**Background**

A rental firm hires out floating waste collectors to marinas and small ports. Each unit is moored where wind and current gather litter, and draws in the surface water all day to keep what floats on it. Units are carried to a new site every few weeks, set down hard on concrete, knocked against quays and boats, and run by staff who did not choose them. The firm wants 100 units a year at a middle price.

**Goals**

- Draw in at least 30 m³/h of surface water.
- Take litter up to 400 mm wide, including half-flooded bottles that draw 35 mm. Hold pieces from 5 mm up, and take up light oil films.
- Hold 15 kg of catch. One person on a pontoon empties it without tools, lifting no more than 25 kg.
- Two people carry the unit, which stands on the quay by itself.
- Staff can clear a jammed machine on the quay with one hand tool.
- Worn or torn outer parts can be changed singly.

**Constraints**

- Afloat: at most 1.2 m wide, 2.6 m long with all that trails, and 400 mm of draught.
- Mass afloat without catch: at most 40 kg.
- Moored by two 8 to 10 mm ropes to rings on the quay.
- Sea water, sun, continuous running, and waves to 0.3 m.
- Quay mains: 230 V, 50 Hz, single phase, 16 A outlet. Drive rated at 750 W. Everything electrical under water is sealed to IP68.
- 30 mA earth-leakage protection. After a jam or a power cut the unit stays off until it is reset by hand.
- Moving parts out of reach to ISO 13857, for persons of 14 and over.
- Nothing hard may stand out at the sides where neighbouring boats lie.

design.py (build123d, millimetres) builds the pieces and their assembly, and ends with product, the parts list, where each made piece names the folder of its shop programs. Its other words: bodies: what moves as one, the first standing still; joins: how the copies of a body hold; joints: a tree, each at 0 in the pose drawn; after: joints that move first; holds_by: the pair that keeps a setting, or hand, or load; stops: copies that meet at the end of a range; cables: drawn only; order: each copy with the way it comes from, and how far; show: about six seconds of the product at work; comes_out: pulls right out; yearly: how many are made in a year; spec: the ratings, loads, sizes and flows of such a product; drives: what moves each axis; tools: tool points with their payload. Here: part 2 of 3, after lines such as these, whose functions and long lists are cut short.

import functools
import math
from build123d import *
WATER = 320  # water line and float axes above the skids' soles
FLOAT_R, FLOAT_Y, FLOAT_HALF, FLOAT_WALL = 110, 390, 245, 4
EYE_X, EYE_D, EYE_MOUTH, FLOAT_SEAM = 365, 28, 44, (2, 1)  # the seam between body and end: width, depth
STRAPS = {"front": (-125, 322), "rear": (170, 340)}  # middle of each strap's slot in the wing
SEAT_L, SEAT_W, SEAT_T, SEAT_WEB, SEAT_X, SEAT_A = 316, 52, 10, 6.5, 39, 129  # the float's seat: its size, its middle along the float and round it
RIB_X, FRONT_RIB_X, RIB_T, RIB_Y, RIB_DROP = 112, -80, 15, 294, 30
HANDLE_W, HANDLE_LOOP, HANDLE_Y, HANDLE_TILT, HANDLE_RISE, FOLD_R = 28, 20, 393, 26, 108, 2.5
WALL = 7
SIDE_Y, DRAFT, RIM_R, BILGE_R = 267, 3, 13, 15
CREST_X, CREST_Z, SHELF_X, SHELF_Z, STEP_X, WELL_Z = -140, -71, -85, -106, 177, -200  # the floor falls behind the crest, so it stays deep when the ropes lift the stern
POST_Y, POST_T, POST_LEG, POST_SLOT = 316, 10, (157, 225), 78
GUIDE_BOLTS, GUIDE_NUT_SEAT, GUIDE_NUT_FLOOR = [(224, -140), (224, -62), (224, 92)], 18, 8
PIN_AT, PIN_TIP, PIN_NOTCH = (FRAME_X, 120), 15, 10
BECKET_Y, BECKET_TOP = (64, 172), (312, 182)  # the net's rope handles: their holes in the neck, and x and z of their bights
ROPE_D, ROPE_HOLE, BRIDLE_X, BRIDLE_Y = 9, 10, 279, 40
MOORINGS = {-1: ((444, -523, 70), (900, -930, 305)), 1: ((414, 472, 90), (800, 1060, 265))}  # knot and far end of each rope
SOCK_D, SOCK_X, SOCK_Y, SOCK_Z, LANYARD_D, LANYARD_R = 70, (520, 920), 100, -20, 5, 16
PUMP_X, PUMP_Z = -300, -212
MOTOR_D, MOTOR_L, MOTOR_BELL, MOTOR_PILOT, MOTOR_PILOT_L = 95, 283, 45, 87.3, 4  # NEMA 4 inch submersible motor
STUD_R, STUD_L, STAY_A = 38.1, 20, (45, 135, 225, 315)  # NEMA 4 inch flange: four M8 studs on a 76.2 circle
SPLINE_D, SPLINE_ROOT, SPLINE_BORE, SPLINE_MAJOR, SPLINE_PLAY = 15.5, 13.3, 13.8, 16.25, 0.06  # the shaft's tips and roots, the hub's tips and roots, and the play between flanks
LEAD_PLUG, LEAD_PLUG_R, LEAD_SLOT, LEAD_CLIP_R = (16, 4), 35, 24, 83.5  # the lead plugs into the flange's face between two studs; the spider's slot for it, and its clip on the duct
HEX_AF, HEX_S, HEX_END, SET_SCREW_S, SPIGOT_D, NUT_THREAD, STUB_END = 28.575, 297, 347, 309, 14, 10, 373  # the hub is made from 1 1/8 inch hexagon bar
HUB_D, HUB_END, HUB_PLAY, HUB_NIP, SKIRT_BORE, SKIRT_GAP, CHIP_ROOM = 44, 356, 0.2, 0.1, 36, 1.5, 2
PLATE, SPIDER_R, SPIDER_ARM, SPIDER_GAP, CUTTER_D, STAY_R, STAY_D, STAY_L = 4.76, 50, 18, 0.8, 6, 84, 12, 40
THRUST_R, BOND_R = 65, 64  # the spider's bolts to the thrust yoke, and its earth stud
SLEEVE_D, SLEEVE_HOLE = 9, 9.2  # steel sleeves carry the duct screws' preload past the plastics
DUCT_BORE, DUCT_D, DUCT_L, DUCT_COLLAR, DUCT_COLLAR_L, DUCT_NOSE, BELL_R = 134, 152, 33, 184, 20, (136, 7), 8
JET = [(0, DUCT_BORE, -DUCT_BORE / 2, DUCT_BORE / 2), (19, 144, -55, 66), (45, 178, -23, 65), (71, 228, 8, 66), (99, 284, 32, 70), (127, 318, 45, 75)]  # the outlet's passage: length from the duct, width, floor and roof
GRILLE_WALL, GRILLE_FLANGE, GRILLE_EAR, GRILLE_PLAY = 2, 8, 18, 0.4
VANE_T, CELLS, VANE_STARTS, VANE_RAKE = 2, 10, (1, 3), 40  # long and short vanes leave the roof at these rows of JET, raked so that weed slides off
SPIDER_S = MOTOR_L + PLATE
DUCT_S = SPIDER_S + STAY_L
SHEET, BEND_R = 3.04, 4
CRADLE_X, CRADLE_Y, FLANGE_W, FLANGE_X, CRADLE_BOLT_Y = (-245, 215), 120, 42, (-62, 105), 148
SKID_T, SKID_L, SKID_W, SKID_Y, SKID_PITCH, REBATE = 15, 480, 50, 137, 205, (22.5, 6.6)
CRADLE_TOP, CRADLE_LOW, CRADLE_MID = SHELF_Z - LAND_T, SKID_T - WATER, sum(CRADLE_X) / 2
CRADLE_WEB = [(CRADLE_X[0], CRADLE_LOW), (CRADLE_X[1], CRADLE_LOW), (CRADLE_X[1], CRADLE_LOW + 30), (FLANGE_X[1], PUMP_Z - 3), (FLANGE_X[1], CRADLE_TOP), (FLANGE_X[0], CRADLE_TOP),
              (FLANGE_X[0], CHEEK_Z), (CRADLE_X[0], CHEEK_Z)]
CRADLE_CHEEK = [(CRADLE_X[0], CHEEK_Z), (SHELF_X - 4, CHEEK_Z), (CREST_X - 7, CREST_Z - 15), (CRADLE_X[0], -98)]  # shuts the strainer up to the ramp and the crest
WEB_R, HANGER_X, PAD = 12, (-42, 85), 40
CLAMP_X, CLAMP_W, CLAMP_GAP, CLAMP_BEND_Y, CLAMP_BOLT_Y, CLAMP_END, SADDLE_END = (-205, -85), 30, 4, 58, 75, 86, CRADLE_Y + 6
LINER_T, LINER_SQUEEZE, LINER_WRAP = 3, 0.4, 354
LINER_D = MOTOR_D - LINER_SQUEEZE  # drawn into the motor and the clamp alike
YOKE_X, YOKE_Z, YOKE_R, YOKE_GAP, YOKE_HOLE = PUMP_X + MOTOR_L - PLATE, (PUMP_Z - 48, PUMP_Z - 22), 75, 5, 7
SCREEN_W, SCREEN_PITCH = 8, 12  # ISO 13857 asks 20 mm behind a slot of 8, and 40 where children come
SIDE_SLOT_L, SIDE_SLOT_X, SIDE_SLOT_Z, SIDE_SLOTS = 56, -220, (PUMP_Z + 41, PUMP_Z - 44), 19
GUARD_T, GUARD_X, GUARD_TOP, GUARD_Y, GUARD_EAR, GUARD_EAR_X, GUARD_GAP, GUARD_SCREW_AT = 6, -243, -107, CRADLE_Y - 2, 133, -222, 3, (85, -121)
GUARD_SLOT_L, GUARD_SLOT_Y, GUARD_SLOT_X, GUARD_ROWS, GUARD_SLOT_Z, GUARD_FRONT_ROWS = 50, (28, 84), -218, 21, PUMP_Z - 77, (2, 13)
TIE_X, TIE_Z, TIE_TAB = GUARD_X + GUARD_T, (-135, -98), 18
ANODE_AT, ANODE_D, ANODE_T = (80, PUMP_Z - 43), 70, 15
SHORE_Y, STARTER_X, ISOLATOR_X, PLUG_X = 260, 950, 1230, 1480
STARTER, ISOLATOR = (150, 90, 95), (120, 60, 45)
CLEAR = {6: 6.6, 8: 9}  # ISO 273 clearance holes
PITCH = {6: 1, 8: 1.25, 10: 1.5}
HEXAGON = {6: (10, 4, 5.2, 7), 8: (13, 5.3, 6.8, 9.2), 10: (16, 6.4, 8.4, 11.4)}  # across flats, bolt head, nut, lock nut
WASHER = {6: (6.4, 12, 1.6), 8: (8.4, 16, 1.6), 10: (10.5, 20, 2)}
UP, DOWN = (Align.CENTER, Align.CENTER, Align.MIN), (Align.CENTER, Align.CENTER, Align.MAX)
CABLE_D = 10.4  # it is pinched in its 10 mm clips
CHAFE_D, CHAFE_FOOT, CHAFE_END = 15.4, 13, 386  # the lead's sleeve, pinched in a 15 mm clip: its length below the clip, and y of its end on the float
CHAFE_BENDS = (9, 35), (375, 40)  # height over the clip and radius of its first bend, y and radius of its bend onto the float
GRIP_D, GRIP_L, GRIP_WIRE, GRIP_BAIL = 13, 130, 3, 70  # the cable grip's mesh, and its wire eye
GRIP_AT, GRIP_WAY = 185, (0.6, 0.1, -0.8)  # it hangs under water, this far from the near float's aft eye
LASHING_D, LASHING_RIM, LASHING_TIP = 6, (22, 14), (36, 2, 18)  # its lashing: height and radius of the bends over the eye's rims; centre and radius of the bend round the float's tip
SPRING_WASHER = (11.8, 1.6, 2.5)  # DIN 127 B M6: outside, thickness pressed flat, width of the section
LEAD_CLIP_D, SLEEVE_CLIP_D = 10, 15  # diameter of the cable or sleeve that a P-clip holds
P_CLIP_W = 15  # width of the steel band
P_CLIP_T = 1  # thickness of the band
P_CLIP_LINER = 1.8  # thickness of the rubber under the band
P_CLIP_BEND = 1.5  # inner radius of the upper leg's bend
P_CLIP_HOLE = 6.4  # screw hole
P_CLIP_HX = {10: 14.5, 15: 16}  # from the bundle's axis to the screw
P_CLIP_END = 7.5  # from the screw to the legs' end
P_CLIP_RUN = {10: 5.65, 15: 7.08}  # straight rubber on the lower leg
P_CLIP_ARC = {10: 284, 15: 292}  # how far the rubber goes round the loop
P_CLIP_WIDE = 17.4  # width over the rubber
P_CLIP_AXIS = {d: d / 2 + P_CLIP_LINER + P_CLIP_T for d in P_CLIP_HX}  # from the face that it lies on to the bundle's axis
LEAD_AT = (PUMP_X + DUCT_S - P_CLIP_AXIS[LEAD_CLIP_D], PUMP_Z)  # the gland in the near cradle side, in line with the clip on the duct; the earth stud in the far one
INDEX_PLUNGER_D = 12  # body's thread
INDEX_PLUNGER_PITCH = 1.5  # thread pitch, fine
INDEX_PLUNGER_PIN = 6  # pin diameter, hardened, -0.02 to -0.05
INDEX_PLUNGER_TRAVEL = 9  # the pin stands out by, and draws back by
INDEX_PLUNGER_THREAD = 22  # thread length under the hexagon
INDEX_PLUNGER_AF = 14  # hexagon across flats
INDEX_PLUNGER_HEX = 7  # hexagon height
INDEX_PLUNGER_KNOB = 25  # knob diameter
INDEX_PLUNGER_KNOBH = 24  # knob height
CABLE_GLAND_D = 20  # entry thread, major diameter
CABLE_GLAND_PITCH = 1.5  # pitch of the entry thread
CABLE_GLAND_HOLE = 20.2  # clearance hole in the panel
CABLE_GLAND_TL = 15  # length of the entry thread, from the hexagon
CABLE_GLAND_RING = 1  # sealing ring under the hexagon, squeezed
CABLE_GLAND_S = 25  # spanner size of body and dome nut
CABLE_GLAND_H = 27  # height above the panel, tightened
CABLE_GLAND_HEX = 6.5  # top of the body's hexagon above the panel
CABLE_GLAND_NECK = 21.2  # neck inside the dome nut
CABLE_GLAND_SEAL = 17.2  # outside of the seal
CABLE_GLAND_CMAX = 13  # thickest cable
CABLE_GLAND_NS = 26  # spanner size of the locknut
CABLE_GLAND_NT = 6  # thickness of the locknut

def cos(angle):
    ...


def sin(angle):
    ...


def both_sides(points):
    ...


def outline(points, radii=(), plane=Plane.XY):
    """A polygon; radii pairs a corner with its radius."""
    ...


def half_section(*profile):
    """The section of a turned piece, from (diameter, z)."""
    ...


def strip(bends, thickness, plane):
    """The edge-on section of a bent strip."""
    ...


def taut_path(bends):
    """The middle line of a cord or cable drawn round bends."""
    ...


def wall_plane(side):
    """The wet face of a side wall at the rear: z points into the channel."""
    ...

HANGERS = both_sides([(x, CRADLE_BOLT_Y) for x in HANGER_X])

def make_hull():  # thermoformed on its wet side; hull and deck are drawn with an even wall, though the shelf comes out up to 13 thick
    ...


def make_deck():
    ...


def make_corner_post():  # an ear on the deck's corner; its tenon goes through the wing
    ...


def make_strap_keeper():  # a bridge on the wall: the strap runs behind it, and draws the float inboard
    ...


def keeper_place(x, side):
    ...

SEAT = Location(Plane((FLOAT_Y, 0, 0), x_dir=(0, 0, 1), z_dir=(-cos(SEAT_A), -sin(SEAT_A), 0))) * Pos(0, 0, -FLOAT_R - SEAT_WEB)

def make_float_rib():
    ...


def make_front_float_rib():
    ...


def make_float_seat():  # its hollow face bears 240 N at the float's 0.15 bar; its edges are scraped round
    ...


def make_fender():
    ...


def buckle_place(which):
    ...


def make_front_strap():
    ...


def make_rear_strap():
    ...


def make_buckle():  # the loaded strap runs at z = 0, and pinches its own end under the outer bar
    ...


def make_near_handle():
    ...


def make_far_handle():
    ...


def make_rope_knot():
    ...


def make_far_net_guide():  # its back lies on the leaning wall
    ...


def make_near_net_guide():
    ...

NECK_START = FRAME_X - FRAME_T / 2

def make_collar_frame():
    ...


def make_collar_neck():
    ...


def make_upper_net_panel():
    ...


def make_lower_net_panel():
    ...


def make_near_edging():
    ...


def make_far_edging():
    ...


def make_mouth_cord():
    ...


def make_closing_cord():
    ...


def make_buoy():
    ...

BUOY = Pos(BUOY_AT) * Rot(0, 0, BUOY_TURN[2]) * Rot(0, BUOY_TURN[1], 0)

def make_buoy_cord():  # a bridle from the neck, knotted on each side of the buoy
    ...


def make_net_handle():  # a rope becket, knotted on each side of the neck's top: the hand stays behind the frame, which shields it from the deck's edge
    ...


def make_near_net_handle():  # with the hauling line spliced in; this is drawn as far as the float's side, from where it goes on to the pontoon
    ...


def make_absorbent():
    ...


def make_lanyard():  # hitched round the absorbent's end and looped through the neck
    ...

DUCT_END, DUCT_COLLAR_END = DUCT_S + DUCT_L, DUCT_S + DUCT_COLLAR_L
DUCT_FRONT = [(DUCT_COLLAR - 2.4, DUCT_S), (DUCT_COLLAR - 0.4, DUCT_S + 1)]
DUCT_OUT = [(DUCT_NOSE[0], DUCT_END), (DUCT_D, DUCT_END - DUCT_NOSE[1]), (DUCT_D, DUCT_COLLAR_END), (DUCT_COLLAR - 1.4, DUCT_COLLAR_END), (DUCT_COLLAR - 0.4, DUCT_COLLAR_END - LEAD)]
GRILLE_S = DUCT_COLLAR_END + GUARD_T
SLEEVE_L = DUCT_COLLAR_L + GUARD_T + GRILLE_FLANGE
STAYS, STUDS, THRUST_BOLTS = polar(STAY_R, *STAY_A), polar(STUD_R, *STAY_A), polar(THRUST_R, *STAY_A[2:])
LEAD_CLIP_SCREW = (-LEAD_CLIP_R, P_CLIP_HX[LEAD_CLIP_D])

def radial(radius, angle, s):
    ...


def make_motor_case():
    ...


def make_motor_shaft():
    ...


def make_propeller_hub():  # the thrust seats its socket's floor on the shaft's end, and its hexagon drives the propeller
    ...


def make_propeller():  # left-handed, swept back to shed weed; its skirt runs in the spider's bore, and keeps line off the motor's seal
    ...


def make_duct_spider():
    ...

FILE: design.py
def make_duct():
    with BuildPart() as duct:
        revolve(half_section((DUCT_BORE, DUCT_S), *DUCT_FRONT, *DUCT_OUT[::-1], (DUCT_BORE, DUCT_END)), Axis.Z)
        fillet(duct.edges().group_by(Axis.Z)[0].sort_by(SortBy.RADIUS)[0], BELL_R)
        with Locations(*[(*at, DUCT_S) for at in STAYS]):
            Cylinder(SLEEVE_HOLE / 2, DUCT_COLLAR_L, align=UP, mode=Mode.SUBTRACT)
        with Locations((*LEAD_CLIP_SCREW, DUCT_S)):
            Cylinder(3, DUCT_COLLAR_L, align=UP, mode=Mode.SUBTRACT)  # M6
    return duct.part


def jet_body(wall):
    """The outlet's passage, grown by a wall."""
    with BuildPart() as body:
        for k, (s, wide, floor, roof) in enumerate(JET):
            a, b = JET[max(k - 1, 0)], JET[min(k + 1, len(JET) - 1)]
            side, under, over = [wall * math.hypot(1, share * (b[i] - a[i]) / (b[0] - a[0])) for i, share in ((1, 0.5), (2, 1), (3, 1))]
            low, high = floor - under, roof + over
            with BuildSketch(Plane.XY.offset(DUCT_END + s)), Locations((0, (low + high) / 2)):
                RectangleRounded(wide + 2 * side, high - low, min(high - low, wide + 2 * side) / 2 - 0.5)
        loft()
    return body.part


def vane(k):
    (first, _, _, roof), share = JET[VANE_STARTS[k % 2]], k / CELLS - 0.5
    with BuildPart() as blade:
        with BuildSketch(Plane.XZ):
            with BuildLine():
                flanks = [Spline(*[(share * wide + way * VANE_T * math.hypot(1, 2 * share) / 2, DUCT_END + s) for s, wide, _, _ in JET]) for way in (1, -1)]
                Line(flanks[0] @ 0, flanks[1] @ 0)
                Line(flanks[0] @ 1, flanks[1] @ 1)
            make_face()
        extrude(amount=DUCT_D, both=True)
        split(bisect_by=Plane((0, roof, DUCT_END + first), x_dir=(1, 0, 0), z_dir=(0, cos(VANE_RAKE), sin(VANE_RAKE))))
    return blade.part


def make_outlet_grille():  # a fan nozzle: it spreads the jet across the channel, and its vanes take out the swirl. Its cells are 30 square and 120 from all that turns, as ISO 13857 asks
    with BuildPart() as passage:
        add(jet_body(0))
        add([vane(k) for k in range(1, CELLS)], mode=Mode.SUBTRACT)
    with BuildPart() as grille:
        with BuildSketch(Plane.XY.offset(GRILLE_S)):
            Circle(DUCT_D / 2 + 3 * GRILLE_WALL)
            for angle in STAY_A[:2]:
                SlotOverall(2 * STAY_R + GRILLE_EAR, GRILLE_EAR, rotation=angle)
        extrude(amount=GRILLE_FLANGE)
        add(jet_body(GRILLE_WALL))
        add(passage.part, mode=Mode.SUBTRACT)
        revolve(half_section((0, GRILLE_S), (DUCT_D + GRILLE_PLAY, GRILLE_S), (DUCT_NOSE[0] + GRILLE_PLAY, DUCT_END), (DUCT_NOSE[0] - 4, DUCT_END + 2), (0, DUCT_END + 2)), Axis.Z, mode=Mode.SUBTRACT)  # pilot on the duct's nose
        with Locations(*[(*at, GRILLE_S) for at in STAYS]):
            Cylinder(SLEEVE_HOLE / 2 + 0.1, GRILLE_FLANGE, align=UP, mode=Mode.SUBTRACT)
    return grille.part


def guard_end_outline():
    with BuildSketch() as end:
        RectangleRounded(2 * GUARD_Y, DUCT_COLLAR, 4)
        Circle(DUCT_D / 2 + 0.2, mode=Mode.SUBTRACT)
        with Locations(*STAYS):
            Circle(SLEEVE_HOLE / 2, mode=Mode.SUBTRACT)
    return end.sketch


def make_guard_end():  # shuts the strainer's rear, between the cradle's sides
    with BuildPart() as end:
        extrude(guard_end_outline(), GUARD_T)
    return end.part


def make_ring_terminal(size):
    with BuildPart() as terminal:
        with BuildSketch():
            Circle(size)
            Rectangle(size + 5, 3, align=(Align.MIN, Align.CENTER))
            Circle(size / 2 + 0.15, mode=Mode.SUBTRACT)
        extrude(amount=0.8)
        with BuildSketch(Plane.YZ.offset(size + 3)), Locations((0, 2.4)):
            Circle(2.3)
        extrude(amount=10)
    return terminal.part


def chafe_path():
    """The lead's way up the wall through the upper clip, under the wing's edge and onto the near float: x runs outboard, y up."""
    (rise, first), (landing, second) = CHAFE_BENDS
    foot, bend = [Vector(-HIGH_CLIP.Y, HIGH_CLIP.Z) + Vector(at).rotate(Axis.Z, -DRAFT) for at in ((0, -CHAFE_FOOT), (first, rise))]
    z = FLOAT_R + CHAFE_D / 2
    return taut_path([(foot.X, foot.Y, 0), (bend.X, bend.Y, -first), (landing, z + second, second), (CHAFE_END, z, 0)])


def make_chafe_sleeve():  # shrunk onto the lead; it stiffens the bend and takes the rub of the wing's edge
    path = chafe_path()
    with BuildPart() as sleeve:
        with BuildSketch(Plane(path @ 0, z_dir=path % 0)):
            Circle(CHAFE_D / 2)
            Circle(CABLE_D / 2, mode=Mode.SUBTRACT)
        sweep(path=path)
    return sleeve.part


GRIP_LEG = CABLE_D / 2 + GRIP_WIRE


def make_cable_grip():
    collar, leg = CABLE_D + 4 * GRIP_WIRE, GRIP_LEG
    with BuildPart() as grip:
        revolve(half_section((CABLE_D, 0), (collar, 0), (collar, 8), (GRIP_D, 20), (GRIP_D, GRIP_L), (CABLE_D, GRIP_L)), Axis.Z)
        with BuildLine(Plane.XZ) as eye:
            Line((leg, 4), (leg, -GRIP_BAIL))
            TangentArc((leg, -GRIP_BAIL), (-leg, -GRIP_BAIL), tangent=(0, -1))
            Line((-leg, -GRIP_BAIL), (-leg, 4))
        with BuildSketch(Plane.XY.offset(4)), Locations((leg, 0)):
            Circle(GRIP_WIRE / 2)
        sweep(path=eye.wire())
    return grip.part


def make_grip_lashing():  # a loop through the float's eye and the grip's: x runs aft from the eye's axis, y up; its knot is left out
    inside, (rim_z, rim_r), (*tip, tip_r) = (EYE_D - LASHING_D) / 2, LASHING_RIM, LASHING_TIP
    bail = Vector(math.hypot(*GRIP_WAY[:2]), GRIP_WAY[2]).normalized() * (GRIP_AT - GRIP_BAIL - GRIP_LEG)
    path = taut_path([(inside, 0, 0), (inside + rim_r, rim_z, -rim_r), (*tip, -tip_r), (bail.X, bail.Y, -(GRIP_WIRE + LASHING_D) / 2), (inside + rim_r, -rim_z, -rim_r), (inside, 0, 0)])
    with BuildPart() as lashing:
        with BuildSketch(Plane(path @ 0, z_dir=path % 0)):
            Circle(LASHING_D / 2)
        sweep(path=path)
    return lashing.part


def make_shore_plug():
    with BuildPart() as plug:
        Box(100, 52, 46, align=UP)
        fillet(plug.edges(), 8)
        with Locations(Location((50, 0, 23), (0, 90, 0))):
            Cylinder(18.4, 17.5, align=UP)  # CEE 7/7
            with GridLocations(0, 19, 1, 2):
                Cylinder(2.4, 36.5, align=UP)
        with Locations((-15, 0, 46), (12, 0, 46)):
            Cylinder(7, 3, align=UP)  # off and reset buttons
        with Locations(Location((-50, 0, 23), (0, -90, 0))):
            Cone(11, 7, 25, align=UP)
    return plug.part


def shore_box(size):
    """A housing with a cable gland at each end."""
    with BuildPart() as box:
        Box(*size, align=UP)
        fillet(box.edges(), 6)
        with Locations((0, 0, 23)):
            Cylinder(11, size[0] + 44, rotation=(0, 90, 0))
    return box.part


def make_motor_starter():
    with BuildPart() as starter:
        add(shore_box(STARTER))
        with Locations((-25, 0, STARTER[2])):
            Cylinder(11, 6, align=UP)  # start and reset
        with Locations((25, 0, STARTER[2])):
            Cone(12, 20, 22, align=UP)  # stop
    return starter.part


# ---------------------------------------------------------------- cradle
def cradle_bends(side):
    mid, radius = CRADLE_Y + SHEET / 2, BEND_R + SHEET / 2
    top, low, tip = CRADLE_TOP - SHEET / 2, CRADLE_LOW + SHEET / 2, CRADLE_Y + FLANGE_W
    return [(side * y, z, side * r) for y, z, r in ((tip, top, 0), (mid + radius, top - radius, radius), (mid + radius, low + radius, radius), (tip, low, 0))]


SADDLE_Z = PUMP_Z - CLAMP_GAP / 2 - SHEET / 2
SADDLE_SLOT = (CLAMP_W + 0.4, SHEET + 0.4)
SKID_BOLTS = [CRADLE_MID + k * SKID_PITCH for k in (-1, 0, 1)]
WEB_CORNERS = [CRADLE_WEB[k] for k in (2, 3)]


def web_cutouts(side):
    """What is cut in a side's web, seen from the near side."""
    with BuildSketch() as cuts:
        slots = [(SIDE_SLOT_X + k * SCREEN_PITCH, z) for k in range(SIDE_SLOTS) for z in SIDE_SLOT_Z]
        with Locations(*[(x, z) for x, z in slots if z > PUMP_Z or abs(x - YOKE_X - PLATE / 2) > SCREEN_PITCH]):
            SlotOverall(SIDE_SLOT_L, SCREEN_W, rotation=90)
        with Locations(*[(x, SADDLE_Z) for x in CLAMP_X]):
            Rectangle(*SADDLE_SLOT)
        with Locations((TIE_X + PLATE / 2, sum(TIE_Z) / 2), (YOKE_X + PLATE / 2, sum(YOKE_Z) / 2)):
            Rectangle(PLATE + 0.4, TIE_TAB + 0.4)
        for at, d in ((ANODE_AT, CLEAR[8]), (LEAD_AT, CLEAR[6] if side > 0 else CABLE_GLAND_HOLE)):
            with Locations(at):
                Circle(d / 2)
    return cuts.sketch


def make_cradle_side(side):  # also a side of the strainer
    with BuildPart() as plate:
        extrude(strip(cradle_bends(side), SHEET, Plane.YZ), 250, both=True)
        extrude(outline(CRADLE_WEB, [(p, WEB_R) for p in WEB_CORNERS], Plane.XZ), 250, both=True, mode=Mode.INTERSECT)
        extrude(outline(CRADLE_CHEEK, [(CRADLE_CHEEK[2], WEB_R)], Plane.XZ.offset(-side * CRADLE_Y)), SHEET, dir=(0, side, 0))
        extrude(Plane.XZ * web_cutouts(side), 250, both=True, mode=Mode.SUBTRACT)
        for spots, z, size in ((HANGER_X, CRADLE_TOP, 8), (SKID_BOLTS, CRADLE_LOW, 6)):
            with Locations(*[(x, side * CRADLE_BOLT_Y, z) for x in spots]):
                Cylinder(CLEAR[size] / 2, 4 * SHEET, mode=Mode.SUBTRACT)
    return plate.part


def make_near_cradle_side():
    return make_cradle_side(-1)


def make_far_cradle_side():
    return make_cradle_side(1)


GUARD_SCREWS = [(way * GUARD_SCREW_AT[0], GUARD_SCREW_AT[1]) for way in (-1, 1)]


def tie_outline():
    with BuildSketch() as tie:
        with Locations((0, sum(TIE_Z) / 2)):
            Rectangle(2 * CRADLE_Y, TIE_Z[1] - TIE_Z[0])
            Rectangle(2 * SADDLE_END, TIE_TAB)
    return tie.sketch


def make_cradle_tie():  # joins the sides over the motor, and takes the guard's screws
    with BuildPart() as tie:
        extrude(tie_outline(), PLATE)
        with Locations(*GUARD_SCREWS):
            Hole(3)  # M6
    return tie.part


def yoke_outline():
    low, high = YOKE_Z
    with BuildSketch() as yoke:
        with Locations((0, PUMP_Z)):
            Circle(YOKE_R)
        with Locations((0, high)):
            Rectangle(2 * YOKE_R, 2 * YOKE_R, align=(Align.CENTER, Align.MAX), mode=Mode.INTERSECT)
        with Locations((0, (low + high) / 2)):
            Rectangle(2 * CRADLE_Y, high - low)
            Rectangle(2 * SADDLE_END, TIE_TAB)
        with Locations((0, PUMP_Z)):
            Circle(MOTOR_D / 2 + YOKE_GAP, mode=Mode.SUBTRACT)
            with Locations(*THRUST_BOLTS):
                Circle(YOKE_HOLE / 2, mode=Mode.SUBTRACT)
        fillet([v for v in yoke.vertices() if abs(v.X) < YOKE_R and min(abs(v.Y - z) for z in YOKE_Z) < 0.01], 2.5)
    return yoke.sketch


def make_thrust_yoke():
    with BuildPart() as yoke:
        extrude(yoke_outline(), PLATE)
    return yoke.part


GUARD_LOW, GUARD_REAR = CRADLE_LOW - REBATE[1], PUMP_X + GRILLE_S
GUARD_BENDS = [(GUARD_X + GUARD_T / 2, GUARD_TOP, 0), (GUARD_X + 2 * GUARD_T, GUARD_LOW + 2 * GUARD_T, 1.5 * GUARD_T), (GUARD_REAR, GUARD_LOW + GUARD_T / 2, 0)]
GUARD_PLAN = both_sides([(GUARD_X - 1, GUARD_Y), (GUARD_EAR_X, GUARD_Y), (GUARD_EAR_X, GUARD_EAR), (GUARD_REAR - 20, GUARD_EAR), (GUARD_REAR, GUARD_EAR - 5)])
FLOOR_SLOTS = both_sides([(GUARD_SLOT_X + k * SCREEN_PITCH, y) for k in range(GUARD_ROWS) for y in GUARD_SLOT_Y])
FRONT_SLOTS = [(way * y, GUARD_SLOT_Z + k * SCREEN_PITCH) for way in (-1, 1) for y, rows in zip(GUARD_SLOT_Y, GUARD_FRONT_ROWS) for k in range(rows)]


def make_guard():  # the strainer's floor and front: with two screws out it slides forward from the skids' rebates, and the pump lies open
    with BuildPart() as guard:
        extrude(strip(GUARD_BENDS, GUARD_T, Plane.XZ), GUARD_EAR + 1, both=True)
        extrude(outline(GUARD_PLAN), WATER, both=True, mode=Mode.INTERSECT)
        with BuildSketch(Plane.XY.offset(GUARD_LOW)), Locations(*FLOOR_SLOTS):
            SlotOverall(GUARD_SLOT_L, SCREEN_W, rotation=90)
        extrude(amount=GUARD_T, mode=Mode.SUBTRACT)
        with BuildSketch(Plane.YZ.offset(GUARD_X)):
            with Locations(*FRONT_SLOTS):
                SlotOverall(GUARD_SLOT_L, SCREEN_W)
            with Locations(*GUARD_SCREWS):
                Circle(CLEAR[6] / 2)
            with Locations((0, PUMP_Z)):
                Circle(MOTOR_D / 2 + GUARD_GAP)
        extrude(amount=GUARD_T, mode=Mode.SUBTRACT)
    return guard.part


def clamp_bends(end):
    flat, radius = CLAMP_GAP / 2 + SHEET / 2, BEND_R + SHEET / 2
    bow = MOTOR_D / 2 + LINER_T - LINER_SQUEEZE + SHEET / 2
    return [(-end, flat, 0), (-CLAMP_BEND_Y, flat + radius, radius), (0, 0, -bow), (CLAMP_BEND_Y, flat + radius, radius), (end, flat, 0)]


def make_half_clamp(end):
    with BuildPart() as clamp:
        extrude(strip(clamp_bends(end), SHEET, Plane.YZ), CLAMP_W / 2, both=True)
        with GridLocations(0, 2 * CLAMP_BOLT_Y, 1, 2):
            Hole(CLEAR[6] / 2)
    return clamp.part


def make_saddle():
    return make_half_clamp(SADDLE_END)


def make_pump_clamp():
    return make_half_clamp(CLAMP_END)


def make_clamp_liner():
    with BuildPart() as liner:
        revolve(half_section((LINER_D, -CLAMP_W / 2), (LINER_D + 2 * LINER_T, -CLAMP_W / 2), (LINER_D + 2 * LINER_T, CLAMP_W / 2), (LINER_D, CLAMP_W / 2)), Axis.Z, LINER_WRAP)
    return liner.part


def backing_outline():
    with BuildSketch() as pad:
        RectangleRounded(PAD, PAD, 8)
        Circle(CLEAR[8] / 2, mode=Mode.SUBTRACT)
    return pad.sketch


def make_backing_plate():
    with BuildPart() as pad:
        extrude(backing_outline(), SHEET)
    return pad.part


def skid_outline():
    with BuildSketch() as skid:
        RectangleRounded(SKID_L, SKID_W, 10)
    return skid.sketch


SKID_SINK = (13.4, 1)  # ISO 10642 M6 heads, sunk below the sole
SKID_HOLES = [(x - CRADLE_MID, SKID_Y - CRADLE_BOLT_Y) for x in SKID_BOLTS]


def make_skid():  # its sole is up; the guard runs in its rebate, under the cradle's flange
    with BuildPart() as skid:
        extrude(skid_outline(), SKID_T)
        with Locations((0, SKID_W / 2, 0)):
            Box(SKID_L, 2 * REBATE[0], 2 * REBATE[1], mode=Mode.SUBTRACT)
        with Locations(*[(*at, SKID_T) for at in SKID_HOLES]):
            CounterSinkHole(CLEAR[6] / 2, SKID_SINK[0] / 2 + SKID_SINK[1], counter_sink_angle=90)
    return skid.part


def make_anode():
    with BuildPart() as anode:
        revolve(half_section((CLEAR[8], 0), (ANODE_D, 0), (ANODE_D - 4, ANODE_T - 4), (ANODE_D - 14, ANODE_T), (26, ANODE_T), (24, 6), (CLEAR[8], 6)), Axis.Z)
    return anode.part


# ---------------------------------------------------------------- standard parts
def ring(bore, outside, height):
    with BuildPart() as part:
        Cylinder(outside / 2, height, align=UP)
        Hole(bore / 2)
    return part.part


def screw(size, length, head, socket=None):
    """head: its section from the shank outward; socket: across flats and depth."""
    with BuildPart() as part:
        revolve(half_section((0, -length), (0.8 * size, -length), (size, 0.1 * size - length), *head, (0, head[-1][1])), Axis.Z)
        if socket:
            with BuildSketch(Plane.XY.offset(head[-1][1])):
                RegularPolygon(socket[0] / 2, 6, major_radius=False)
            extrude(amount=-socket[1], mode=Mode.SUBTRACT)
    return part.part


def cap_screw(length):
    return screw(6, length, [(6, 0), (10, 0), (10, 5.4), (9, 6)], (5, 3.3))


def button_screw(length):
    return screw(6, length, [(6, 0), (10.5, 0), (10.5, 0.5), (8.6, 2), (4.8, 3.3)], (4, 2))


def sunk_screw(length):
    return screw(6, length, [(6, -3.7), (13.4, 0)], (4, 2.5))


def set_screw():
    return screw(6, 6, [(6, -0.6), (4.8, 0)], (3, 2))


def hexagon(flats, height):
    with BuildPart() as part:
        revolve(half_section((0, 0), (flats, 0), (1.16 * flats, 0.06 * flats), (1.16 * flats, height - 0.06 * flats), (flats, height), (0, height)), Axis.Z)
        with BuildSketch():
            RegularPolygon(flats / 2, 6, major_radius=False)
        extrude(amount=height, mode=Mode.INTERSECT)
    return part.part


def hex_bolt(size, length):
    with BuildPart() as part:
        add(hexagon(*HEXAGON[size][:2]))
        add(screw(size, length, [(size, 0)]))
    return part.part


def jam_nut():
    with BuildPart() as part:
        add(hexagon(18, 6))
        Hole(INDEX_PLUNGER_D / 2)
    return part.part


def lock_nut(size):
    flats, _, nut, high = HEXAGON[size]
    with BuildPart() as part:
        add(hexagon(flats, nut))
        with Locations((0, 0, nut)):
            Cone(0.47 * flats, 0.4 * flats, high - nut, align=UP)
        Hole(size / 2)
    return part.part


def make_p_clip_band(d):
    end = P_CLIP_HX[d] + P_CLIP_END
    r, b = d / 2 + P_CLIP_LINER + P_CLIP_T / 2, P_CLIP_BEND + P_CLIP_T / 2  # to the middle of the band: the loop, the upper leg's bend
    zl, zu = r + P_CLIP_T / 2, 1.5 * P_CLIP_T + 0.2
    fall = math.asin((zl - zu - b) / (r + b))
    xb = (r + b) * math.cos(fall)
    deg = math.degrees(fall)
    with BuildPart() as band:
        with BuildLine(Plane.XZ) as path:
            Line((end, P_CLIP_T / 2), (0, P_CLIP_T / 2))
            CenterArc((0, zl), r, -90, -270 - deg)
            CenterArc((xb, zu + b), b, 180 - deg, 90 + deg)
            Line((xb, zu), (end, zu))
        with BuildSketch(Plane(origin=(end, 0, P_CLIP_T / 2), x_dir=(0, 1, 0), z_dir=(-1, 0, 0))):
            Rectangle(P_CLIP_W, P_CLIP_T)
        sweep(path=path.line)
        with Locations((P_CLIP_HX[d], 0)):
            Cylinder(P_CLIP_HOLE / 2, 10, mode=Mode.SUBTRACT)
        fillet(band.edges().filter_by(Axis.Z).group_by(Axis.X)[-1], 0.4 * P_CLIP_W)  # the legs' rounded ends
    return band.part


def make_p_clip_liner(d):
    r = d / 2 + P_CLIP_LINER  # the band's inside
    zl = r + P_CLIP_T
    with BuildPart() as liner:
        with BuildSketch(Plane.YZ) as channel:  # a channel that grips the band's edges
            with Locations((0, (P_CLIP_T + P_CLIP_LINER - 0.8) / 2)):
                Rectangle(P_CLIP_WIDE, P_CLIP_T + P_CLIP_LINER + 0.8)
            with Locations((0, P_CLIP_T / 2)):
                Rectangle(P_CLIP_W + 0.1, P_CLIP_T + 0.1, mode=Mode.SUBTRACT)
            with Locations((0, -0.5)):
                Rectangle(P_CLIP_W - 4, 1.2, mode=Mode.SUBTRACT)
        extrude(amount=P_CLIP_RUN[d])
        revolve(channel.sketch, axis=Axis((0, 0, zl), (0, 1, 0)), revolution_arc=P_CLIP_ARC[d])
        split(bisect_by=Plane.XY)  # the screw presses the lips flat on the face below
    return liner.part


def make_index_plunger_body():
    with BuildPart() as body:
        Cylinder(INDEX_PLUNGER_D / 2, INDEX_PLUNGER_THREAD, align=(Align.CENTER, Align.CENTER, Align.MAX))
        chamfer(body.edges().group_by(Axis.Z)[0], 0.6 * INDEX_PLUNGER_PITCH)
        with BuildSketch():
            RegularPolygon(INDEX_PLUNGER_AF / 2, 6, major_radius=False)
        extrude(amount=INDEX_PLUNGER_HEX)
        Cylinder(INDEX_PLUNGER_PIN / 2 + 0.03, 4 * INDEX_PLUNGER_THREAD, mode=Mode.SUBTRACT)
    return body.part


def make_index_plunger_plunger():
    low, r = INDEX_PLUNGER_HEX + 0.3, INDEX_PLUNGER_KNOB / 2  # the knob's underside
    with BuildPart() as plunger:
        with Locations((0, 0, -INDEX_PLUNGER_THREAD - INDEX_PLUNGER_TRAVEL)):
            Cylinder(INDEX_PLUNGER_PIN / 2, INDEX_PLUNGER_THREAD + INDEX_PLUNGER_TRAVEL + low + 1, align=(Align.CENTER, Align.CENTER, Align.MIN))
        chamfer(plunger.edges().group_by(Axis.Z)[0], 0.08 * INDEX_PLUNGER_PIN)
        with BuildSketch(Plane.XZ):
            with BuildLine():
                neck = Spline((0.62 * r, low), (0.94 * r, low + 0.55 * INDEX_PLUNGER_KNOBH), tangents=((-0.1, 1), (1, 0.9)))
                rim = ThreePointArc(neck @ 1, (r, low + 0.65 * INDEX_PLUNGER_KNOBH), (0.93 * r, low + 0.76 * INDEX_PLUNGER_KNOBH))
                crown = Spline(rim @ 1, (0, low + INDEX_PLUNGER_KNOBH), tangents=((-0.6, 0.5), (-1, 0)))
                Polyline(crown @ 1, (0, low), neck @ 0)
            make_face()
        revolve(axis=Axis.Z)
    return plunger.part


def make_spring_washer():
    outside, thick, wide = SPRING_WASHER
    with BuildPart() as washer:
        add(ring(outside - 2 * wide, outside, thick))
        with Locations(Location((outside / 2, 0, thick / 2), (30, 0, 0))):  # the slanting split
            Box(outside / 2, 0.4, 4 * thick, mode=Mode.SUBTRACT)
    return washer.part


def make_cable_gland_body():
    top, end, bore = 0.66 * CABLE_GLAND_H, CABLE_GLAND_RING - CABLE_GLAND_TL, CABLE_GLAND_CMAX + 0.8
    with BuildPart() as body:
        with Locations((0, 0, CABLE_GLAND_RING)):
            add(hexagon(CABLE_GLAND_S, CABLE_GLAND_HEX - CABLE_GLAND_RING))
        revolve(half_section((0, end), (CABLE_GLAND_D - 1.4, end), (CABLE_GLAND_D, end + 0.7), (CABLE_GLAND_D, CABLE_GLAND_HEX - 1), (CABLE_GLAND_NECK, CABLE_GLAND_HEX - 1), (CABLE_GLAND_NECK, top), (0, top)), Axis.Z)
        revolve(half_section((0, end), (bore, end), (bore, CABLE_GLAND_HEX), (CABLE_GLAND_SEAL, CABLE_GLAND_HEX), (CABLE_GLAND_SEAL, top), (0, top)), Axis.Z, mode=Mode.SUBTRACT)
    return body.part


def make_cable_gland_seal():  # closed on the lead
    with BuildPart() as seal:
        revolve(half_section((CABLE_D, CABLE_GLAND_HEX), (CABLE_GLAND_SEAL - 0.1, CABLE_GLAND_HEX), (CABLE_GLAND_SEAL - 0.1, 0.7 * CABLE_GLAND_H),
                             (CABLE_GLAND_CMAX + 1.2, 0.93 * CABLE_GLAND_H), (CABLE_D, 0.93 * CABLE_GLAND_H)), Axis.Z)
        add(ring(CABLE_GLAND_HOLE, CABLE_GLAND_S, CABLE_GLAND_RING))  # the sealing ring under the hexagon
    return seal.part


def make_cable_gland_dome_nut():
    low, mouth, dome = CABLE_GLAND_HEX + 1, CABLE_GLAND_CMAX + 1.4, CABLE_GLAND_S - 1
    with BuildPart() as nut:
        with Locations((0, 0, low)):
            Cylinder(dome / 2, CABLE_GLAND_H - low, align=UP)
            fillet(nut.edges().group_by(Axis.Z)[-1], 4)
            add(hexagon(CABLE_GLAND_S, 0.64 * CABLE_GLAND_H - low))
        revolve(half_section((0, low), (CABLE_GLAND_NECK + 0.1, low), (CABLE_GLAND_NECK + 0.1, 0.67 * CABLE_GLAND_H), (CABLE_GLAND_SEAL, 0.7 * CABLE_GLAND_H + 0.1),
                             (mouth, 0.93 * CABLE_GLAND_H), (mouth, CABLE_GLAND_H), (0, CABLE_GLAND_H)), Axis.Z, mode=Mode.SUBTRACT)  # thread, then the cone that squeezes the seal
    return nut.part


def make_cable_gland_locknut():
    with BuildPart() as nut:
        add(hexagon(CABLE_GLAND_NS, CABLE_GLAND_NT))
        Hole(CABLE_GLAND_D / 2)
    return nut.part


# ---------------------------------------------------------------- places
AFLOAT = Pos(0, 0, WATER)
PUMP = Location(Plane((PUMP_X, 0, WATER + PUMP_Z), x_dir=(0, 1, 0), z_dir=(1, 0, 0)))
FLIP = Rot(180, 0, 0)
SIDES = (-1, 1)  # near, far


def aft(s, at=(0, 0)):
    return PUMP * Pos(*at, s)


def forward(s, at=(0, 0)):
    return aft(s, at) * FLIP

def on_wall(side, at, inward):
    return AFLOAT * Location(wall_plane(side)) * Pos(at[0], side * at[1], inward)


def on_web(side, at, outward):
    """On a cradle side: z points outboard, x down."""
    return AFLOAT * Location(Plane((at[0], side * (CRADLE_Y + outward), at[1]), x_dir=(0, 0, -1), z_dir=(0, side, 0)))


def side_turn(side):
    return Rot(0, 0, 90 - 90 * side)


def buckle_at(which, side):
    at, way = buckle_place(which)
    return AFLOAT * Pos(STRAPS[which][0], 0, 0) * side_turn(side) * Location(Plane((0, at.X, at.Y), x_dir=(1, 0, 0), z_dir=(0, way.Y, -way.X)))


def along_float(x, side):
    """Across the float on that side: x points outboard, y up."""
    return AFLOAT * Pos(x, 0, 0) * side_turn(side) * Location(Plane.YZ)


def rope_way(side):
    knot, end = MOORINGS[side]
    return (Vector(end) - Vector(knot)).normalized()


WASHER_T = WASHER[6][2]
GUIDE_SPOTS = [(side, at) for side in SIDES for at in GUIDE_BOLTS]
CLAMP_SPOTS = both_sides([(x, CLAMP_BOLT_Y) for x in CLAMP_X])
SKID_SPOTS = both_sides([(x, CRADLE_BOLT_Y) for x in SKID_BOLTS])
CLAMP_FACE = CLAMP_GAP / 2 + SHEET
TERMINAL_T, CLIP_LEGS = 0.8, 2.2
PIN_HEAD, GRILLE_BACK = PIN_TIP - INDEX_PLUNGER_THREAD, GRILLE_S + GRILLE_FLANGE
CLIPPED = {GUIDE_BOLTS[0]: (LEAD_CLIP_D, -90), GUIDE_BOLTS[2]: (SLEEVE_CLIP_D, 0)}  # the near guide's screws that hold a clip: its size, and how it is turned
WALL_CLIPS = {d: on_wall(-1, at, -WALL - WASHER_T) * FLIP * Rot(0, 0, -turn) * Pos(-P_CLIP_HX[d], 0, 0) for at, (d, turn) in CLIPPED.items()}
LOW_CLIP, HIGH_CLIP = [(place * Pos(0, 0, P_CLIP_AXIS[d])).position - AFLOAT.position for d, place in WALL_CLIPS.items()]
DUCT_CLIP = forward(DUCT_S, (-LEAD_CLIP_R, 0)) * Rot(0, 0, -90)
GLAND = on_web(-1, LEAD_AT, SHEET)
EARTH_STUDS = [(on_web(1, LEAD_AT, 0) * FLIP * Rot(0, 0, -90), SHEET), (forward(MOTOR_L, (BOND_R, 0)), PLATE)]  # the faces that the lugs lie on, in the cradle and on the spider, and how thick these are
NEAR_EYE = Vector(EYE_X, -FLOAT_Y, 0)
GRIP = Plane(NEAR_EYE + Vector(GRIP_WAY).normalized() * GRIP_AT, x_dir=Vector(GRIP_WAY).cross(Vector(0, 0, 1)), z_dir=GRIP_WAY)

if __name__ == "__main__":
    fender, post, buckle, knot, sock = make_fender(), make_corner_post(), make_buckle(), make_rope_knot(), make_absorbent()
    front_strap, rear_strap, pad, skid, anode = make_front_strap(), make_rear_strap(), make_backing_plate(), make_skid(), make_anode()
    saddle, clamp, liner, seat = make_saddle(), make_pump_clamp(), make_clamp_liner(), make_float_seat()
    pin, pin_body, lanyard, keeper, rib, front_rib = make_index_plunger_plunger(), make_index_plunger_body(), make_lanyard(), make_strap_keeper(), make_float_rib(), make_front_float_rib()
    nut6, nut8, washer6, washer8, lug6 = lock_nut(6), lock_nut(8), ring(*WASHER[6]), ring(*WASHER[8]), make_ring_terminal(6)
    becket, clip_band, clip_liner = make_net_handle(), make_p_clip_band(LEAD_CLIP_D), make_p_clip_liner(LEAD_CLIP_D)
    assembly = Compound(children=[
        AFLOAT * make_hull(),  # Hull-1
        AFLOAT * make_deck(),  # Deck-1
        *[AFLOAT * Location(Plane.XZ.offset(-side * POST_Y - POST_T / 2)) * post for side in SIDES],  # Corner post
        *[AFLOAT * keeper_place(x, side) * keeper for side in SIDES for x, _ in STRAPS.values()],  # Strap keeper
        *[along_float(RIB_X + RIB_T / 2, side) * Pos(0, 0, -RIB_T / 2) * rib for side in SIDES],  # Float rib
        *[along_float(FRONT_RIB_X + RIB_T / 2, side) * Pos(0, 0, -RIB_T / 2) * front_rib for side in SIDES],  # Front float rib
        *[along_float(SEAT_X, side) * SEAT * seat for side in SIDES],  # Float seat
        *[AFLOAT * Pos(0, side * FLOAT_Y, 0) * fender for side in SIDES],  # Fender
        *[AFLOAT * Pos(STRAPS["front"][0], 0, 0) * side_turn(side) * front_strap for side in SIDES],  # Front strap
        *[AFLOAT * Pos(STRAPS["rear"][0], 0, 0) * side_turn(side) * rear_strap for side in SIDES],  # Rear strap
        *[buckle_at(which, side) * buckle for which in STRAPS for side in SIDES],  # Buckle
        AFLOAT * Location((0, -HANDLE_Y, FLOAT_R), (HANDLE_TILT, 0, 0)) * make_near_handle(),  # Near handle-1
        AFLOAT * Location((0, HANDLE_Y, FLOAT_R), (-HANDLE_TILT, 0, 0)) * make_far_handle(),  # Far handle-1
        *[AFLOAT * Location(Plane(MOORINGS[side][0], z_dir=rope_way(side))) * knot for side in SIDES],  # Rope knot
        on_wall(-1, (0, 0), 0) * make_near_net_guide(),  # Near net guide-1
        on_wall(1, (0, 0), 0) * make_far_net_guide(),  # Far net guide-1
        *[on_wall(side, at, -WALL - WASHER_T - CLIP_LEGS * (side < 0 and at in CLIPPED)) * FLIP * button_screw(30) for side, at in GUIDE_SPOTS],  # Guide screw
        *[on_wall(side, at, n) * washer6 for n in (-WALL - WASHER_T, GUIDE_NUT_FLOOR) for side, at in GUIDE_SPOTS],  # Guide washer
        *[on_wall(side, at, GUIDE_NUT_FLOOR + WASHER_T) * nut6 for side, at in GUIDE_SPOTS],  # Guide nut
        *[place * clip_band for place in (WALL_CLIPS[LEAD_CLIP_D], DUCT_CLIP)],  # Cable clip band
        *[place * clip_liner for place in (WALL_CLIPS[LEAD_CLIP_D], DUCT_CLIP)],  # Cable clip liner
        WALL_CLIPS[SLEEVE_CLIP_D] * make_p_clip_band(SLEEVE_CLIP_D),  # Sleeve clip band-1
        WALL_CLIPS[SLEEVE_CLIP_D] * make_p_clip_liner(SLEEVE_CLIP_D),  # Sleeve clip liner-1
        forward(DUCT_S - CLIP_LEGS, LEAD_CLIP_SCREW) * button_screw(16),  # Lead clip screw-1
        along_float(HIGH_CLIP.X, -1) * make_chafe_sleeve(),  # Chafe sleeve-1
        AFLOAT * Location(GRIP) * make_cable_grip(),  # Cable grip-1
        AFLOAT * Location(Plane(NEAR_EYE, x_dir=(*GRIP_WAY[:2], 0), z_dir=GRIP.x_dir)) * make_grip_lashing(),  # Grip lashing-1
        *[on_wall(side, PIN_AT, PIN_HEAD) * FLIP * pin for side in SIDES],  # Retaining pin
        *[on_wall(side, PIN_AT, PIN_HEAD) * FLIP * pin_body for side in SIDES],  # Retaining pin body
        *[on_wall(side, PIN_AT, 0) * FLIP * Rot(0, 0, 30) * jam_nut() for side in SIDES],  # Retaining pin nut
        AFLOAT * Location(Plane.YZ.offset(NECK_START)) * make_collar_frame(),  # Collar frame-1
        AFLOAT * make_collar_neck(),  # Collar neck-1
        AFLOAT * make_near_net_handle(),  # Near net handle-1
        AFLOAT * Pos(0, sum(BECKET_Y) / 2, 0) * becket,  # Far net handle-1
        AFLOAT * make_upper_net_panel(),  # Upper net panel-1
        AFLOAT * make_lower_net_panel(),  # Lower net panel-1
        AFLOAT * make_near_edging(),  # Near edging-1
        AFLOAT * make_far_edging(),  # Far edging-1
        AFLOAT * make_mouth_cord(),  # Mouth cord-1
        AFLOAT * make_closing_cord(),  # Closing cord-1
        *[AFLOAT * Pos(0, side * SOCK_Y, SOCK_Z) * sock for side in SIDES],  # Oil absorbent
        *[AFLOAT * Location((0, 0, SOCK_Z), (turn, 0, 0)) * lanyard for turn in (180, 0)],  # Lanyard
        AFLOAT * BUOY * make_buoy(),  # Buoy-1
        AFLOAT * make_buoy_cord(),  # Buoy cord-1
        AFLOAT * make_near_cradle_side(),  # Near cradle side-1
        AFLOAT * make_far_cradle_side(),  # Far cradle side-1
        AFLOAT * Location(Plane.YZ.offset(TIE_X)) * make_cradle_tie(),  # Cradle tie-1
        AFLOAT * Location(Plane.YZ.offset(YOKE_X)) * make_thrust_yoke(),  # Thrust yoke-1
        *[AFLOAT * Pos(x, 0, PUMP_Z) * FLIP * saddle for x in CLAMP_X],  # Saddle
        *[AFLOAT * Pos(x, 0, PUMP_Z) * clamp for x in CLAMP_X],  # Pump clamp
        *[aft(x - PUMP_X) * Rot(0, 0, 180 - LINER_WRAP / 2) * liner for x in CLAMP_X],  # Clamp liner
        *[AFLOAT * Pos(*at, PUMP_Z - CLAMP_GAP / 2) * ring(6.4, STAY_D, CLAMP_GAP) for at in CLAMP_SPOTS],  # Clamp spacer
        *[AFLOAT * Pos(*at, PUMP_Z + CLAMP_FACE) * cap_screw(20) for at in CLAMP_SPOTS],  # Clamp screw
        *[AFLOAT * Pos(*at, PUMP_Z - CLAMP_FACE) * FLIP * nut6 for at in CLAMP_SPOTS],  # Clamp nut
        *[forward(MOTOR_L - PLATE, at) * cap_screw(20) for at in THRUST_BOLTS],  # Thrust screw
        *[aft(SPIDER_S, at) * Rot(0, 0, 30) * nut6 for at in THRUST_BOLTS],  # Thrust nut
        *[Pos(CRADLE_MID, side * SKID_Y, SKID_T) * side_turn(side) * FLIP * skid for side in SIDES],  # Skid
        *[Pos(*at, SKID_SINK[1]) * FLIP * sunk_screw(25) for at in SKID_SPOTS],  # Skid screw
        *[Pos(*at, SKID_T + SHEET) * nut6 for at in SKID_SPOTS],  # Skid nut
        *[on_web(side, ANODE_AT, SHEET) * anode for side in SIDES],  # Anode
        *[on_web(side, ANODE_AT, SHEET + 6) * hex_bolt(8, 20) for side in SIDES],  # Anode bolt
        *[on_web(side, ANODE_AT, 0) * FLIP * nut8 for side in SIDES],  # Anode nut
        GLAND * make_cable_gland_body(),  # Cable gland body-1
        GLAND * make_cable_gland_seal(),  # Cable gland seal-1
        GLAND * make_cable_gland_dome_nut(),  # Cable gland dome nut-1
        on_web(-1, LEAD_AT, 0) * FLIP * make_cable_gland_locknut(),  # Cable gland locknut-1
        *[face * Pos(0, 0, -thick) * FLIP * button_screw(16) for face, thick in EARTH_STUDS],  # Bonding screw
        *[face * lug6 for face, _ in EARTH_STUDS],  # Bonding lug
        *[face * Pos(0, 0, TERMINAL_T) * make_spring_washer() for face, _ in EARTH_STUDS],  # Bonding washer
        *[face * Pos(0, 0, TERMINAL_T + SPRING_WASHER[1]) * nut6 for face, _ in EARTH_STUDS],  # Bonding nut
        *[AFLOAT * Pos(*at, SHELF_Z) * pad for at in HANGERS],  # Backing plate
        *[AFLOAT * Pos(*at, SHELF_Z + SHEET) * hex_bolt(8, 30) for at in HANGERS],  # Cradle bolt
        *[AFLOAT * Pos(*at, CRADLE_TOP - SHEET) * FLIP * washer8 for at in HANGERS],  # Cradle washer
        *[AFLOAT * Pos(*at, CRADLE_TOP - SHEET - WASHER[8][2]) * FLIP * nut8 for at in HANGERS],  # Cradle nut
        PUMP * make_motor_case(),  # Motor case-1
        PUMP * make_motor_shaft(),  # Motor shaft-1
        aft(MOTOR_L) * make_duct_spider(),  # Duct spider-1
        *[aft(SPIDER_S, at) * nut8 for at in STUDS],  # Motor nut
        PUMP * make_propeller_hub(),  # Propeller hub-1
        PUMP * radial(SPLINE_D / 2 + 6, 90, SET_SCREW_S) * set_screw(),  # Hub screw-1
        PUMP * make_propeller(),  # Propeller-1
        aft(HUB_END) * ring(*WASHER[10]),  # Propeller washer-1
        aft(HUB_END + WASHER[10][2]) * lock_nut(10),  # Propeller nut-1
        *[aft(SPIDER_S, at) * ring(6.4, STAY_D, STAY_L) for at in STAYS],  # Duct spacer
        *[aft(DUCT_S, at) * ring(6.4, SLEEVE_D, SLEEVE_L) for at in STAYS],  # Duct sleeve
        *[forward(MOTOR_L, at) * cap_screw(90) for at in STAYS],  # Duct screw
        *[aft(GRILLE_BACK, at) * washer6 for at in STAYS],  # Duct washer
        *[aft(GRILLE_BACK + WASHER_T, at) * Rot(0, 0, a + 30) * nut6 for at, a in zip(STAYS, STAY_A)],  # Duct nut
        PUMP * make_duct(),  # Duct-1
        aft(DUCT_COLLAR_END) * make_guard_end(),  # Guard end-1
        PUMP * make_outlet_grille(),  # Outlet grille-1
        AFLOAT * make_guard(),  # Guard-1
        *[forward(GUARD_X - PUMP_X, (y, z - PUMP_Z)) * washer6 for y, z in GUARD_SCREWS],  # Guard washer
        *[forward(GUARD_X - PUMP_X - WASHER_T, (y, z - PUMP_Z)) * cap_screw(16) for y, z in GUARD_SCREWS],  # Guard screw
        Pos(STARTER_X, SHORE_Y, 0) * make_motor_starter(),  # Motor starter-1
        Pos(ISOLATOR_X, SHORE_Y, 0) * shore_box(ISOLATOR),  # Galvanic isolator-1
        Pos(PLUG_X, SHORE_Y, 0) * make_shore_plug(),  # Shore plug-1
    ])


# ---------------------------------------------------------------- product
BLUE, STEEL = "#0a58f0 plastic", "stainless steel 316"
FORE, AFT, ABOVE, BELOW = [-1, 0, 0], [1, 0, 0], [0, 0, 1], [0, 0, -1]


def made(folder, material=STEEL, finish="stainless steel", **more):
    return {"folder": folder, "material": material, "finish": finish, **more}


def bought(name, material=STEEL, finish="stainless steel", **more):
    return {"bought": name, "material": material, "finish": finish, **more}


def thread(male, d, pitch, start, end):
    return {"male": male, "d": d, "pitch": pitch, "from": list(start), "to": list(end)}


def tapped_at(spots, size, z0, z1, pitch=None):
    return [thread(False, size, pitch or PITCH[size], (*at, z0), (*at, z1)) for at in spots]


def copies(name, *numbers):
    return [f"{name}-{k}" for k in (range(1, numbers[0] + 1) if len(numbers) == 1 else numbers)]


def put(names, way=None, travel=60, **more):
    return {"put": [names] if isinstance(names, str) else names, **({"from": list(way), "travel": travel} if way else {}), **more}


def afloat(x, y, z):
    return [x, y, WATER + z]


def cable(d, finish, *points):
    return {"d": d, "finish": finish, "through": [["frame", afloat(*at), list(way)] for at, way in points]}


def mooring(side):
    knot, end = MOORINGS[side]
    eye = Vector(EYE_X, side * FLOAT_Y, 0)
    out = Vector(knot[0] - eye.X, knot[1] - eye.Y, 0).normalized()
    way, up = rope_way(side), Vector(0, 0, 1)
    neck, tail = Vector(knot) - way * 16, way.cross(up) * -side
    return cable(ROPE_D, "#ff7a28 plastic", (end, -way), (knot, -way), (neck, -way), (eye + out * 45 + up * 47, -out), (eye + out * 3, -up), (eye + out * 45 - up * 47, out),
                 (neck - up * 9, way + up * 0.4), (Vector(knot) + way * 14 + tail * 30 - up * 4, tail))


def motor_lead():
    """From the motor's plug: round to the clip on the duct, out through the gland, up the hull's near wall, through its sleeve, over the float, by a slack bight into the grip, and ashore."""
    plug_x, port = PUMP_X + MOTOR_L + LEAD_PLUG[1], (0, -1, 0)
    sleeve = chafe_path()
    sleeved = [((HIGH_CLIP.X, -(sleeve @ t).X, (sleeve @ t).Y), (0, -(sleeve % t).X, (sleeve % t).Y)) for t in (k / 9 for k in range(10))]
    gripped = [(GRIP.from_local_coords((0, 0, along)), GRIP.z_dir) for along in (0, GRIP_L)]
    return cable(CABLE_D, "black rubber", ((plug_x, -LEAD_PLUG_R, PUMP_Z), AFT), *[((LEAD_AT[0], -y, PUMP_Z), port) for y in (LEAD_PLUG_R + LEAD_AT[0] - plug_x, CRADLE_Y + SHEET + CABLE_GLAND_H + 5)],
                 ((85, -245, -190), (1, -0.6, 0.35)), (LOW_CLIP - Vector(25, 0, 0), AFT), (LOW_CLIP + Vector(15, 0, 0), AFT), ((298, -279, -92), ABOVE), ((292, -280, 2), (-0.15, 0, 1)), ((245, -284, 44), FORE),
                 *sleeved, ((250, -432, 108), (1, -0.3, -0.4)), ((312, -458, 57), (1, -0.25, -1)), ((347, -467, 0), (0.3, -0.2, -1)),
                 ((335, -478, -100), (-0.15, 0.1, -1)), ((350, -425, -160), (0.6, 0.8, 0)), ((425, -381, -138), (1, 0.17, 0.3)), *gripped, ((680, -200, 6 - WATER), (0.4, 1, 0)), ((STARTER_X - STARTER[0] / 2 - 22, SHORE_Y, 23 - WATER), AFT))


def wall_way(side, inward):
    return wall_plane(side).z_dir * inward


NET_COPIES = ["Collar frame-1", "Collar neck-1", "Upper net panel-1", "Lower net panel-1", "Near edging-1", "Far edging-1", "Mouth cord-1", "Closing cord-1", "Buoy-1", "Buoy cord-1", *copies("Oil absorbent", 2), *copies("Lanyard", 2), "Near net handle-1", "Far net handle-1"]
ROTOR_COPIES = ["Motor shaft-1", "Propeller hub-1", "Hub screw-1", "Propeller-1", "Propeller washer-1", "Propeller nut-1"]
PUMP_AXIS = afloat(PUMP_X + MOTOR_L, 0, PUMP_Z)
CLIP = {d: f"P-clip {d} mm, band 15 wide, chloroprene-lined stainless A4, M6" for d in P_CLIP_HX}
PIN = "index plunger M12x1.5, pin 6, travel 9, with rest position"
MOTOR = "submersible motor NEMA 4 inch, stainless 316 for sea water, IP68, single-phase PSC 230 V 750 W 5.8 A, 2850 rpm, with thrust bearing, silicon carbide shaft seal and sealed lead"
GLAND_NAME = "cable gland M20 x 1.5, long thread, cable 7 to 13 mm, nylon, IP68"
PINS_DRAWN = {"near pin": INDEX_PLUNGER_TRAVEL, "far pin": INDEX_PLUNGER_TRAVEL}
JET_MOUTH = (PUMP_X + DUCT_END + JET[-1][0] - 3, JET[-1][1] / CELLS / 2, PUMP_Z + sum(JET[-1][2:]) / 2)

product = {
    "name": "Floating harbor waste collector",
    "yearly": 100,
    "pieces": {
        "Hull": made("hull", "HDPE", BLUE),
        "Deck": made("deck", "HDPE", BLUE),
        "Corner post": made("corner_post", "HDPE", BLUE),
        "Strap keeper": made("strap_keeper", "HDPE", BLUE),
        "Float rib": made("float_rib", "HDPE", BLUE),
        "Front float rib": made("front_float_rib", "HDPE", BLUE),
        "Float seat": made("float_seat", "HDPE", BLUE),
        "Fender": bought("inflatable boat fender 220 x 830, two eyes, 0.15 bar", "PVC", "#0a68cc plastic", grams=2300),
        "Front strap": made("front_strap", "fabric", "white fabric"),
        "Rear strap": made("rear_strap", "fabric", "white fabric"),
        "Buckle": bought("ladder buckle for 35 mm webbing, acetal", "acetal (POM)", "white plastic", grams=10),
        "Near handle": made("near_handle", "fabric", "#4a4650 fabric"),
        "Far handle": made("far_handle", "fabric", "#4a4650 fabric"),
        "Rope knot": bought("knot of the 9 mm polypropylene mooring rope", "fabric", "#ff7a28 plastic", grams=8),
        "Near net guide": made("near_net_guide", "HDPE", BLUE, threads=tapped_at([(PIN_AT[0], -PIN_AT[1])], INDEX_PLUNGER_D, 0, PIN_TIP, INDEX_PLUNGER_PITCH)),
        "Far net guide": made("far_net_guide", "HDPE", BLUE, threads=tapped_at([PIN_AT], INDEX_PLUNGER_D, 0, PIN_TIP, INDEX_PLUNGER_PITCH)),
        "Guide screw": bought("ISO7380 M6x30"),
        "Guide washer": bought("ISO7089 M6"),
        "Guide nut": bought("ISO7040 M6"),
        "Retaining pin": bought(PIN, finish="black plastic", grams=16),
        "Retaining pin body": bought(PIN, grams=16, threads=[thread(True, INDEX_PLUNGER_D, INDEX_PLUNGER_PITCH, (0, 0, -1), (0, 0, -INDEX_PLUNGER_THREAD))]),
        "Retaining pin nut": bought("ISO4035 M12x1.5"),
        "Collar frame": made("collar_frame", "PP", BLUE),
        "Collar neck": made("collar_neck", "PP", BLUE),
        "Near net handle": bought("polypropylene rope 9 mm, 0.7 m, with a 2 m hauling line spliced in", "fabric", "#0b4a40 fabric", grams=108),
        "Far net handle": bought("polypropylene rope 9 mm, 0.7 m", "fabric", "#0b4a40 fabric", grams=28),
        "Upper net panel": made("upper_net_panel", "fabric", "#0b5a4e fabric"),
        "Lower net panel": made("lower_net_panel", "fabric", "#0b5a4e fabric"),
        "Near edging": bought("hollow-braid polypropylene line 16 mm, 1.6 m, laid flat", "fabric", "white fabric", grams=110),
        "Far edging": bought("hollow-braid polypropylene line 16 mm, 1.6 m", "fabric", "white fabric", grams=110),
        "Mouth cord": bought("polyester lacing cord 6 mm, 1.7 m", "fabric", "black fabric", grams=40),
        "Closing cord": bought("flat polyester braid 12 x 4, 0.6 m", "fabric", "#0b4a40 fabric", grams=20),
        "Oil absorbent": bought("oil absorbent sock 70 x 400, polypropylene", "felt", "white fabric", grams=120),
        "Lanyard": bought("polyester cord 5 mm, 0.8 m", "fabric", "white fabric", grams=12),
        "Buoy": bought("net float 200 mm with a 10 mm centre hole", "PVC", "#ff5a1e plastic", grams=600),
        "Buoy cord": bought("polypropylene rope 9 mm, 1 m", "fabric", "#ff7a28 plastic", grams=40),
        "Near cradle side": made("near_cradle_side"),
        "Far cradle side": made("far_cradle_side"),
        "Cradle tie": made("cradle_tie", threads=tapped_at(GUARD_SCREWS, 6, 0, PLATE)),
        "Thrust yoke": made("thrust_yoke"),
        "Thrust screw": bought("ISO4762 M6x20"),
        "Thrust nut": bought("ISO7040 M6"),
        "Saddle": made("saddle"),
        "Pump clamp": made("pump_clamp"),
        "Clamp liner": made("clamp_liner", "rubber NBR", "black rubber"),
        "Clamp spacer": bought("spacer sleeve 12 x 6.4 x 4, stainless A4", grams=2.6),
        "Clamp screw": bought("ISO4762 M6x20"),
        "Clamp nut": bought("ISO7040 M6"),
        "Skid": made("skid", "HDPE", "black plastic"),
        "Skid screw": bought("ISO10642 M6x25"),
        "Skid nut": bought("ISO7040 M6"),
        "Anode": bought("zinc disc anode 70 x 15, M8", "zinc", "zinc", grams=330),
        "Anode bolt": bought("ISO4017 M8x20"),
        "Anode nut": bought("ISO7040 M8"),
        "Cable clip band": bought(CLIP[LEAD_CLIP_D], grams=9.3),
        "Cable clip liner": bought(CLIP[LEAD_CLIP_D], "rubber CR", "black rubber", grams=1.5, flexible=True),
        "Sleeve clip band": bought(CLIP[SLEEVE_CLIP_D], grams=11.2),
        "Sleeve clip liner": bought(CLIP[SLEEVE_CLIP_D], "rubber CR", "black rubber", grams=2.1, flexible=True),
        "Lead clip screw": bought("ISO7380 M6x16"),
        "Chafe sleeve": bought("heavy-wall heat-shrink sleeve 30/8, adhesive-lined, 140 long", "LDPE", "black plastic", grams=14),
        "Cable grip": bought("cable support grip, woven stainless 316 mesh with one eye, for cable 10 to 13 mm, working load 600 N", grams=35),
        "Grip lashing": bought("polypropylene rope 6 mm, 0.5 m", "fabric", "#ff7a28 plastic", grams=9),
        "Bonding lug": bought("crimp ring terminal M6, 2.5 mm2, heat-shrink sealed", "copper", "tin", grams=1.2),
        "Bonding screw": bought("ISO7380 M6x16"),
        "Bonding washer": bought("spring lock washer M6, DIN 127 B, 6.1 x 11.8 x 1.6, stainless A4", grams=0.9),
        "Bonding nut": bought("ISO7040 M6"),
        "Cable gland body": bought(GLAND_NAME, "PA6", "black plastic", grams=7.5, threads=[thread(True, CABLE_GLAND_D, CABLE_GLAND_PITCH, (0, 0, CABLE_GLAND_RING), (0, 0, CABLE_GLAND_RING - CABLE_GLAND_TL))]),
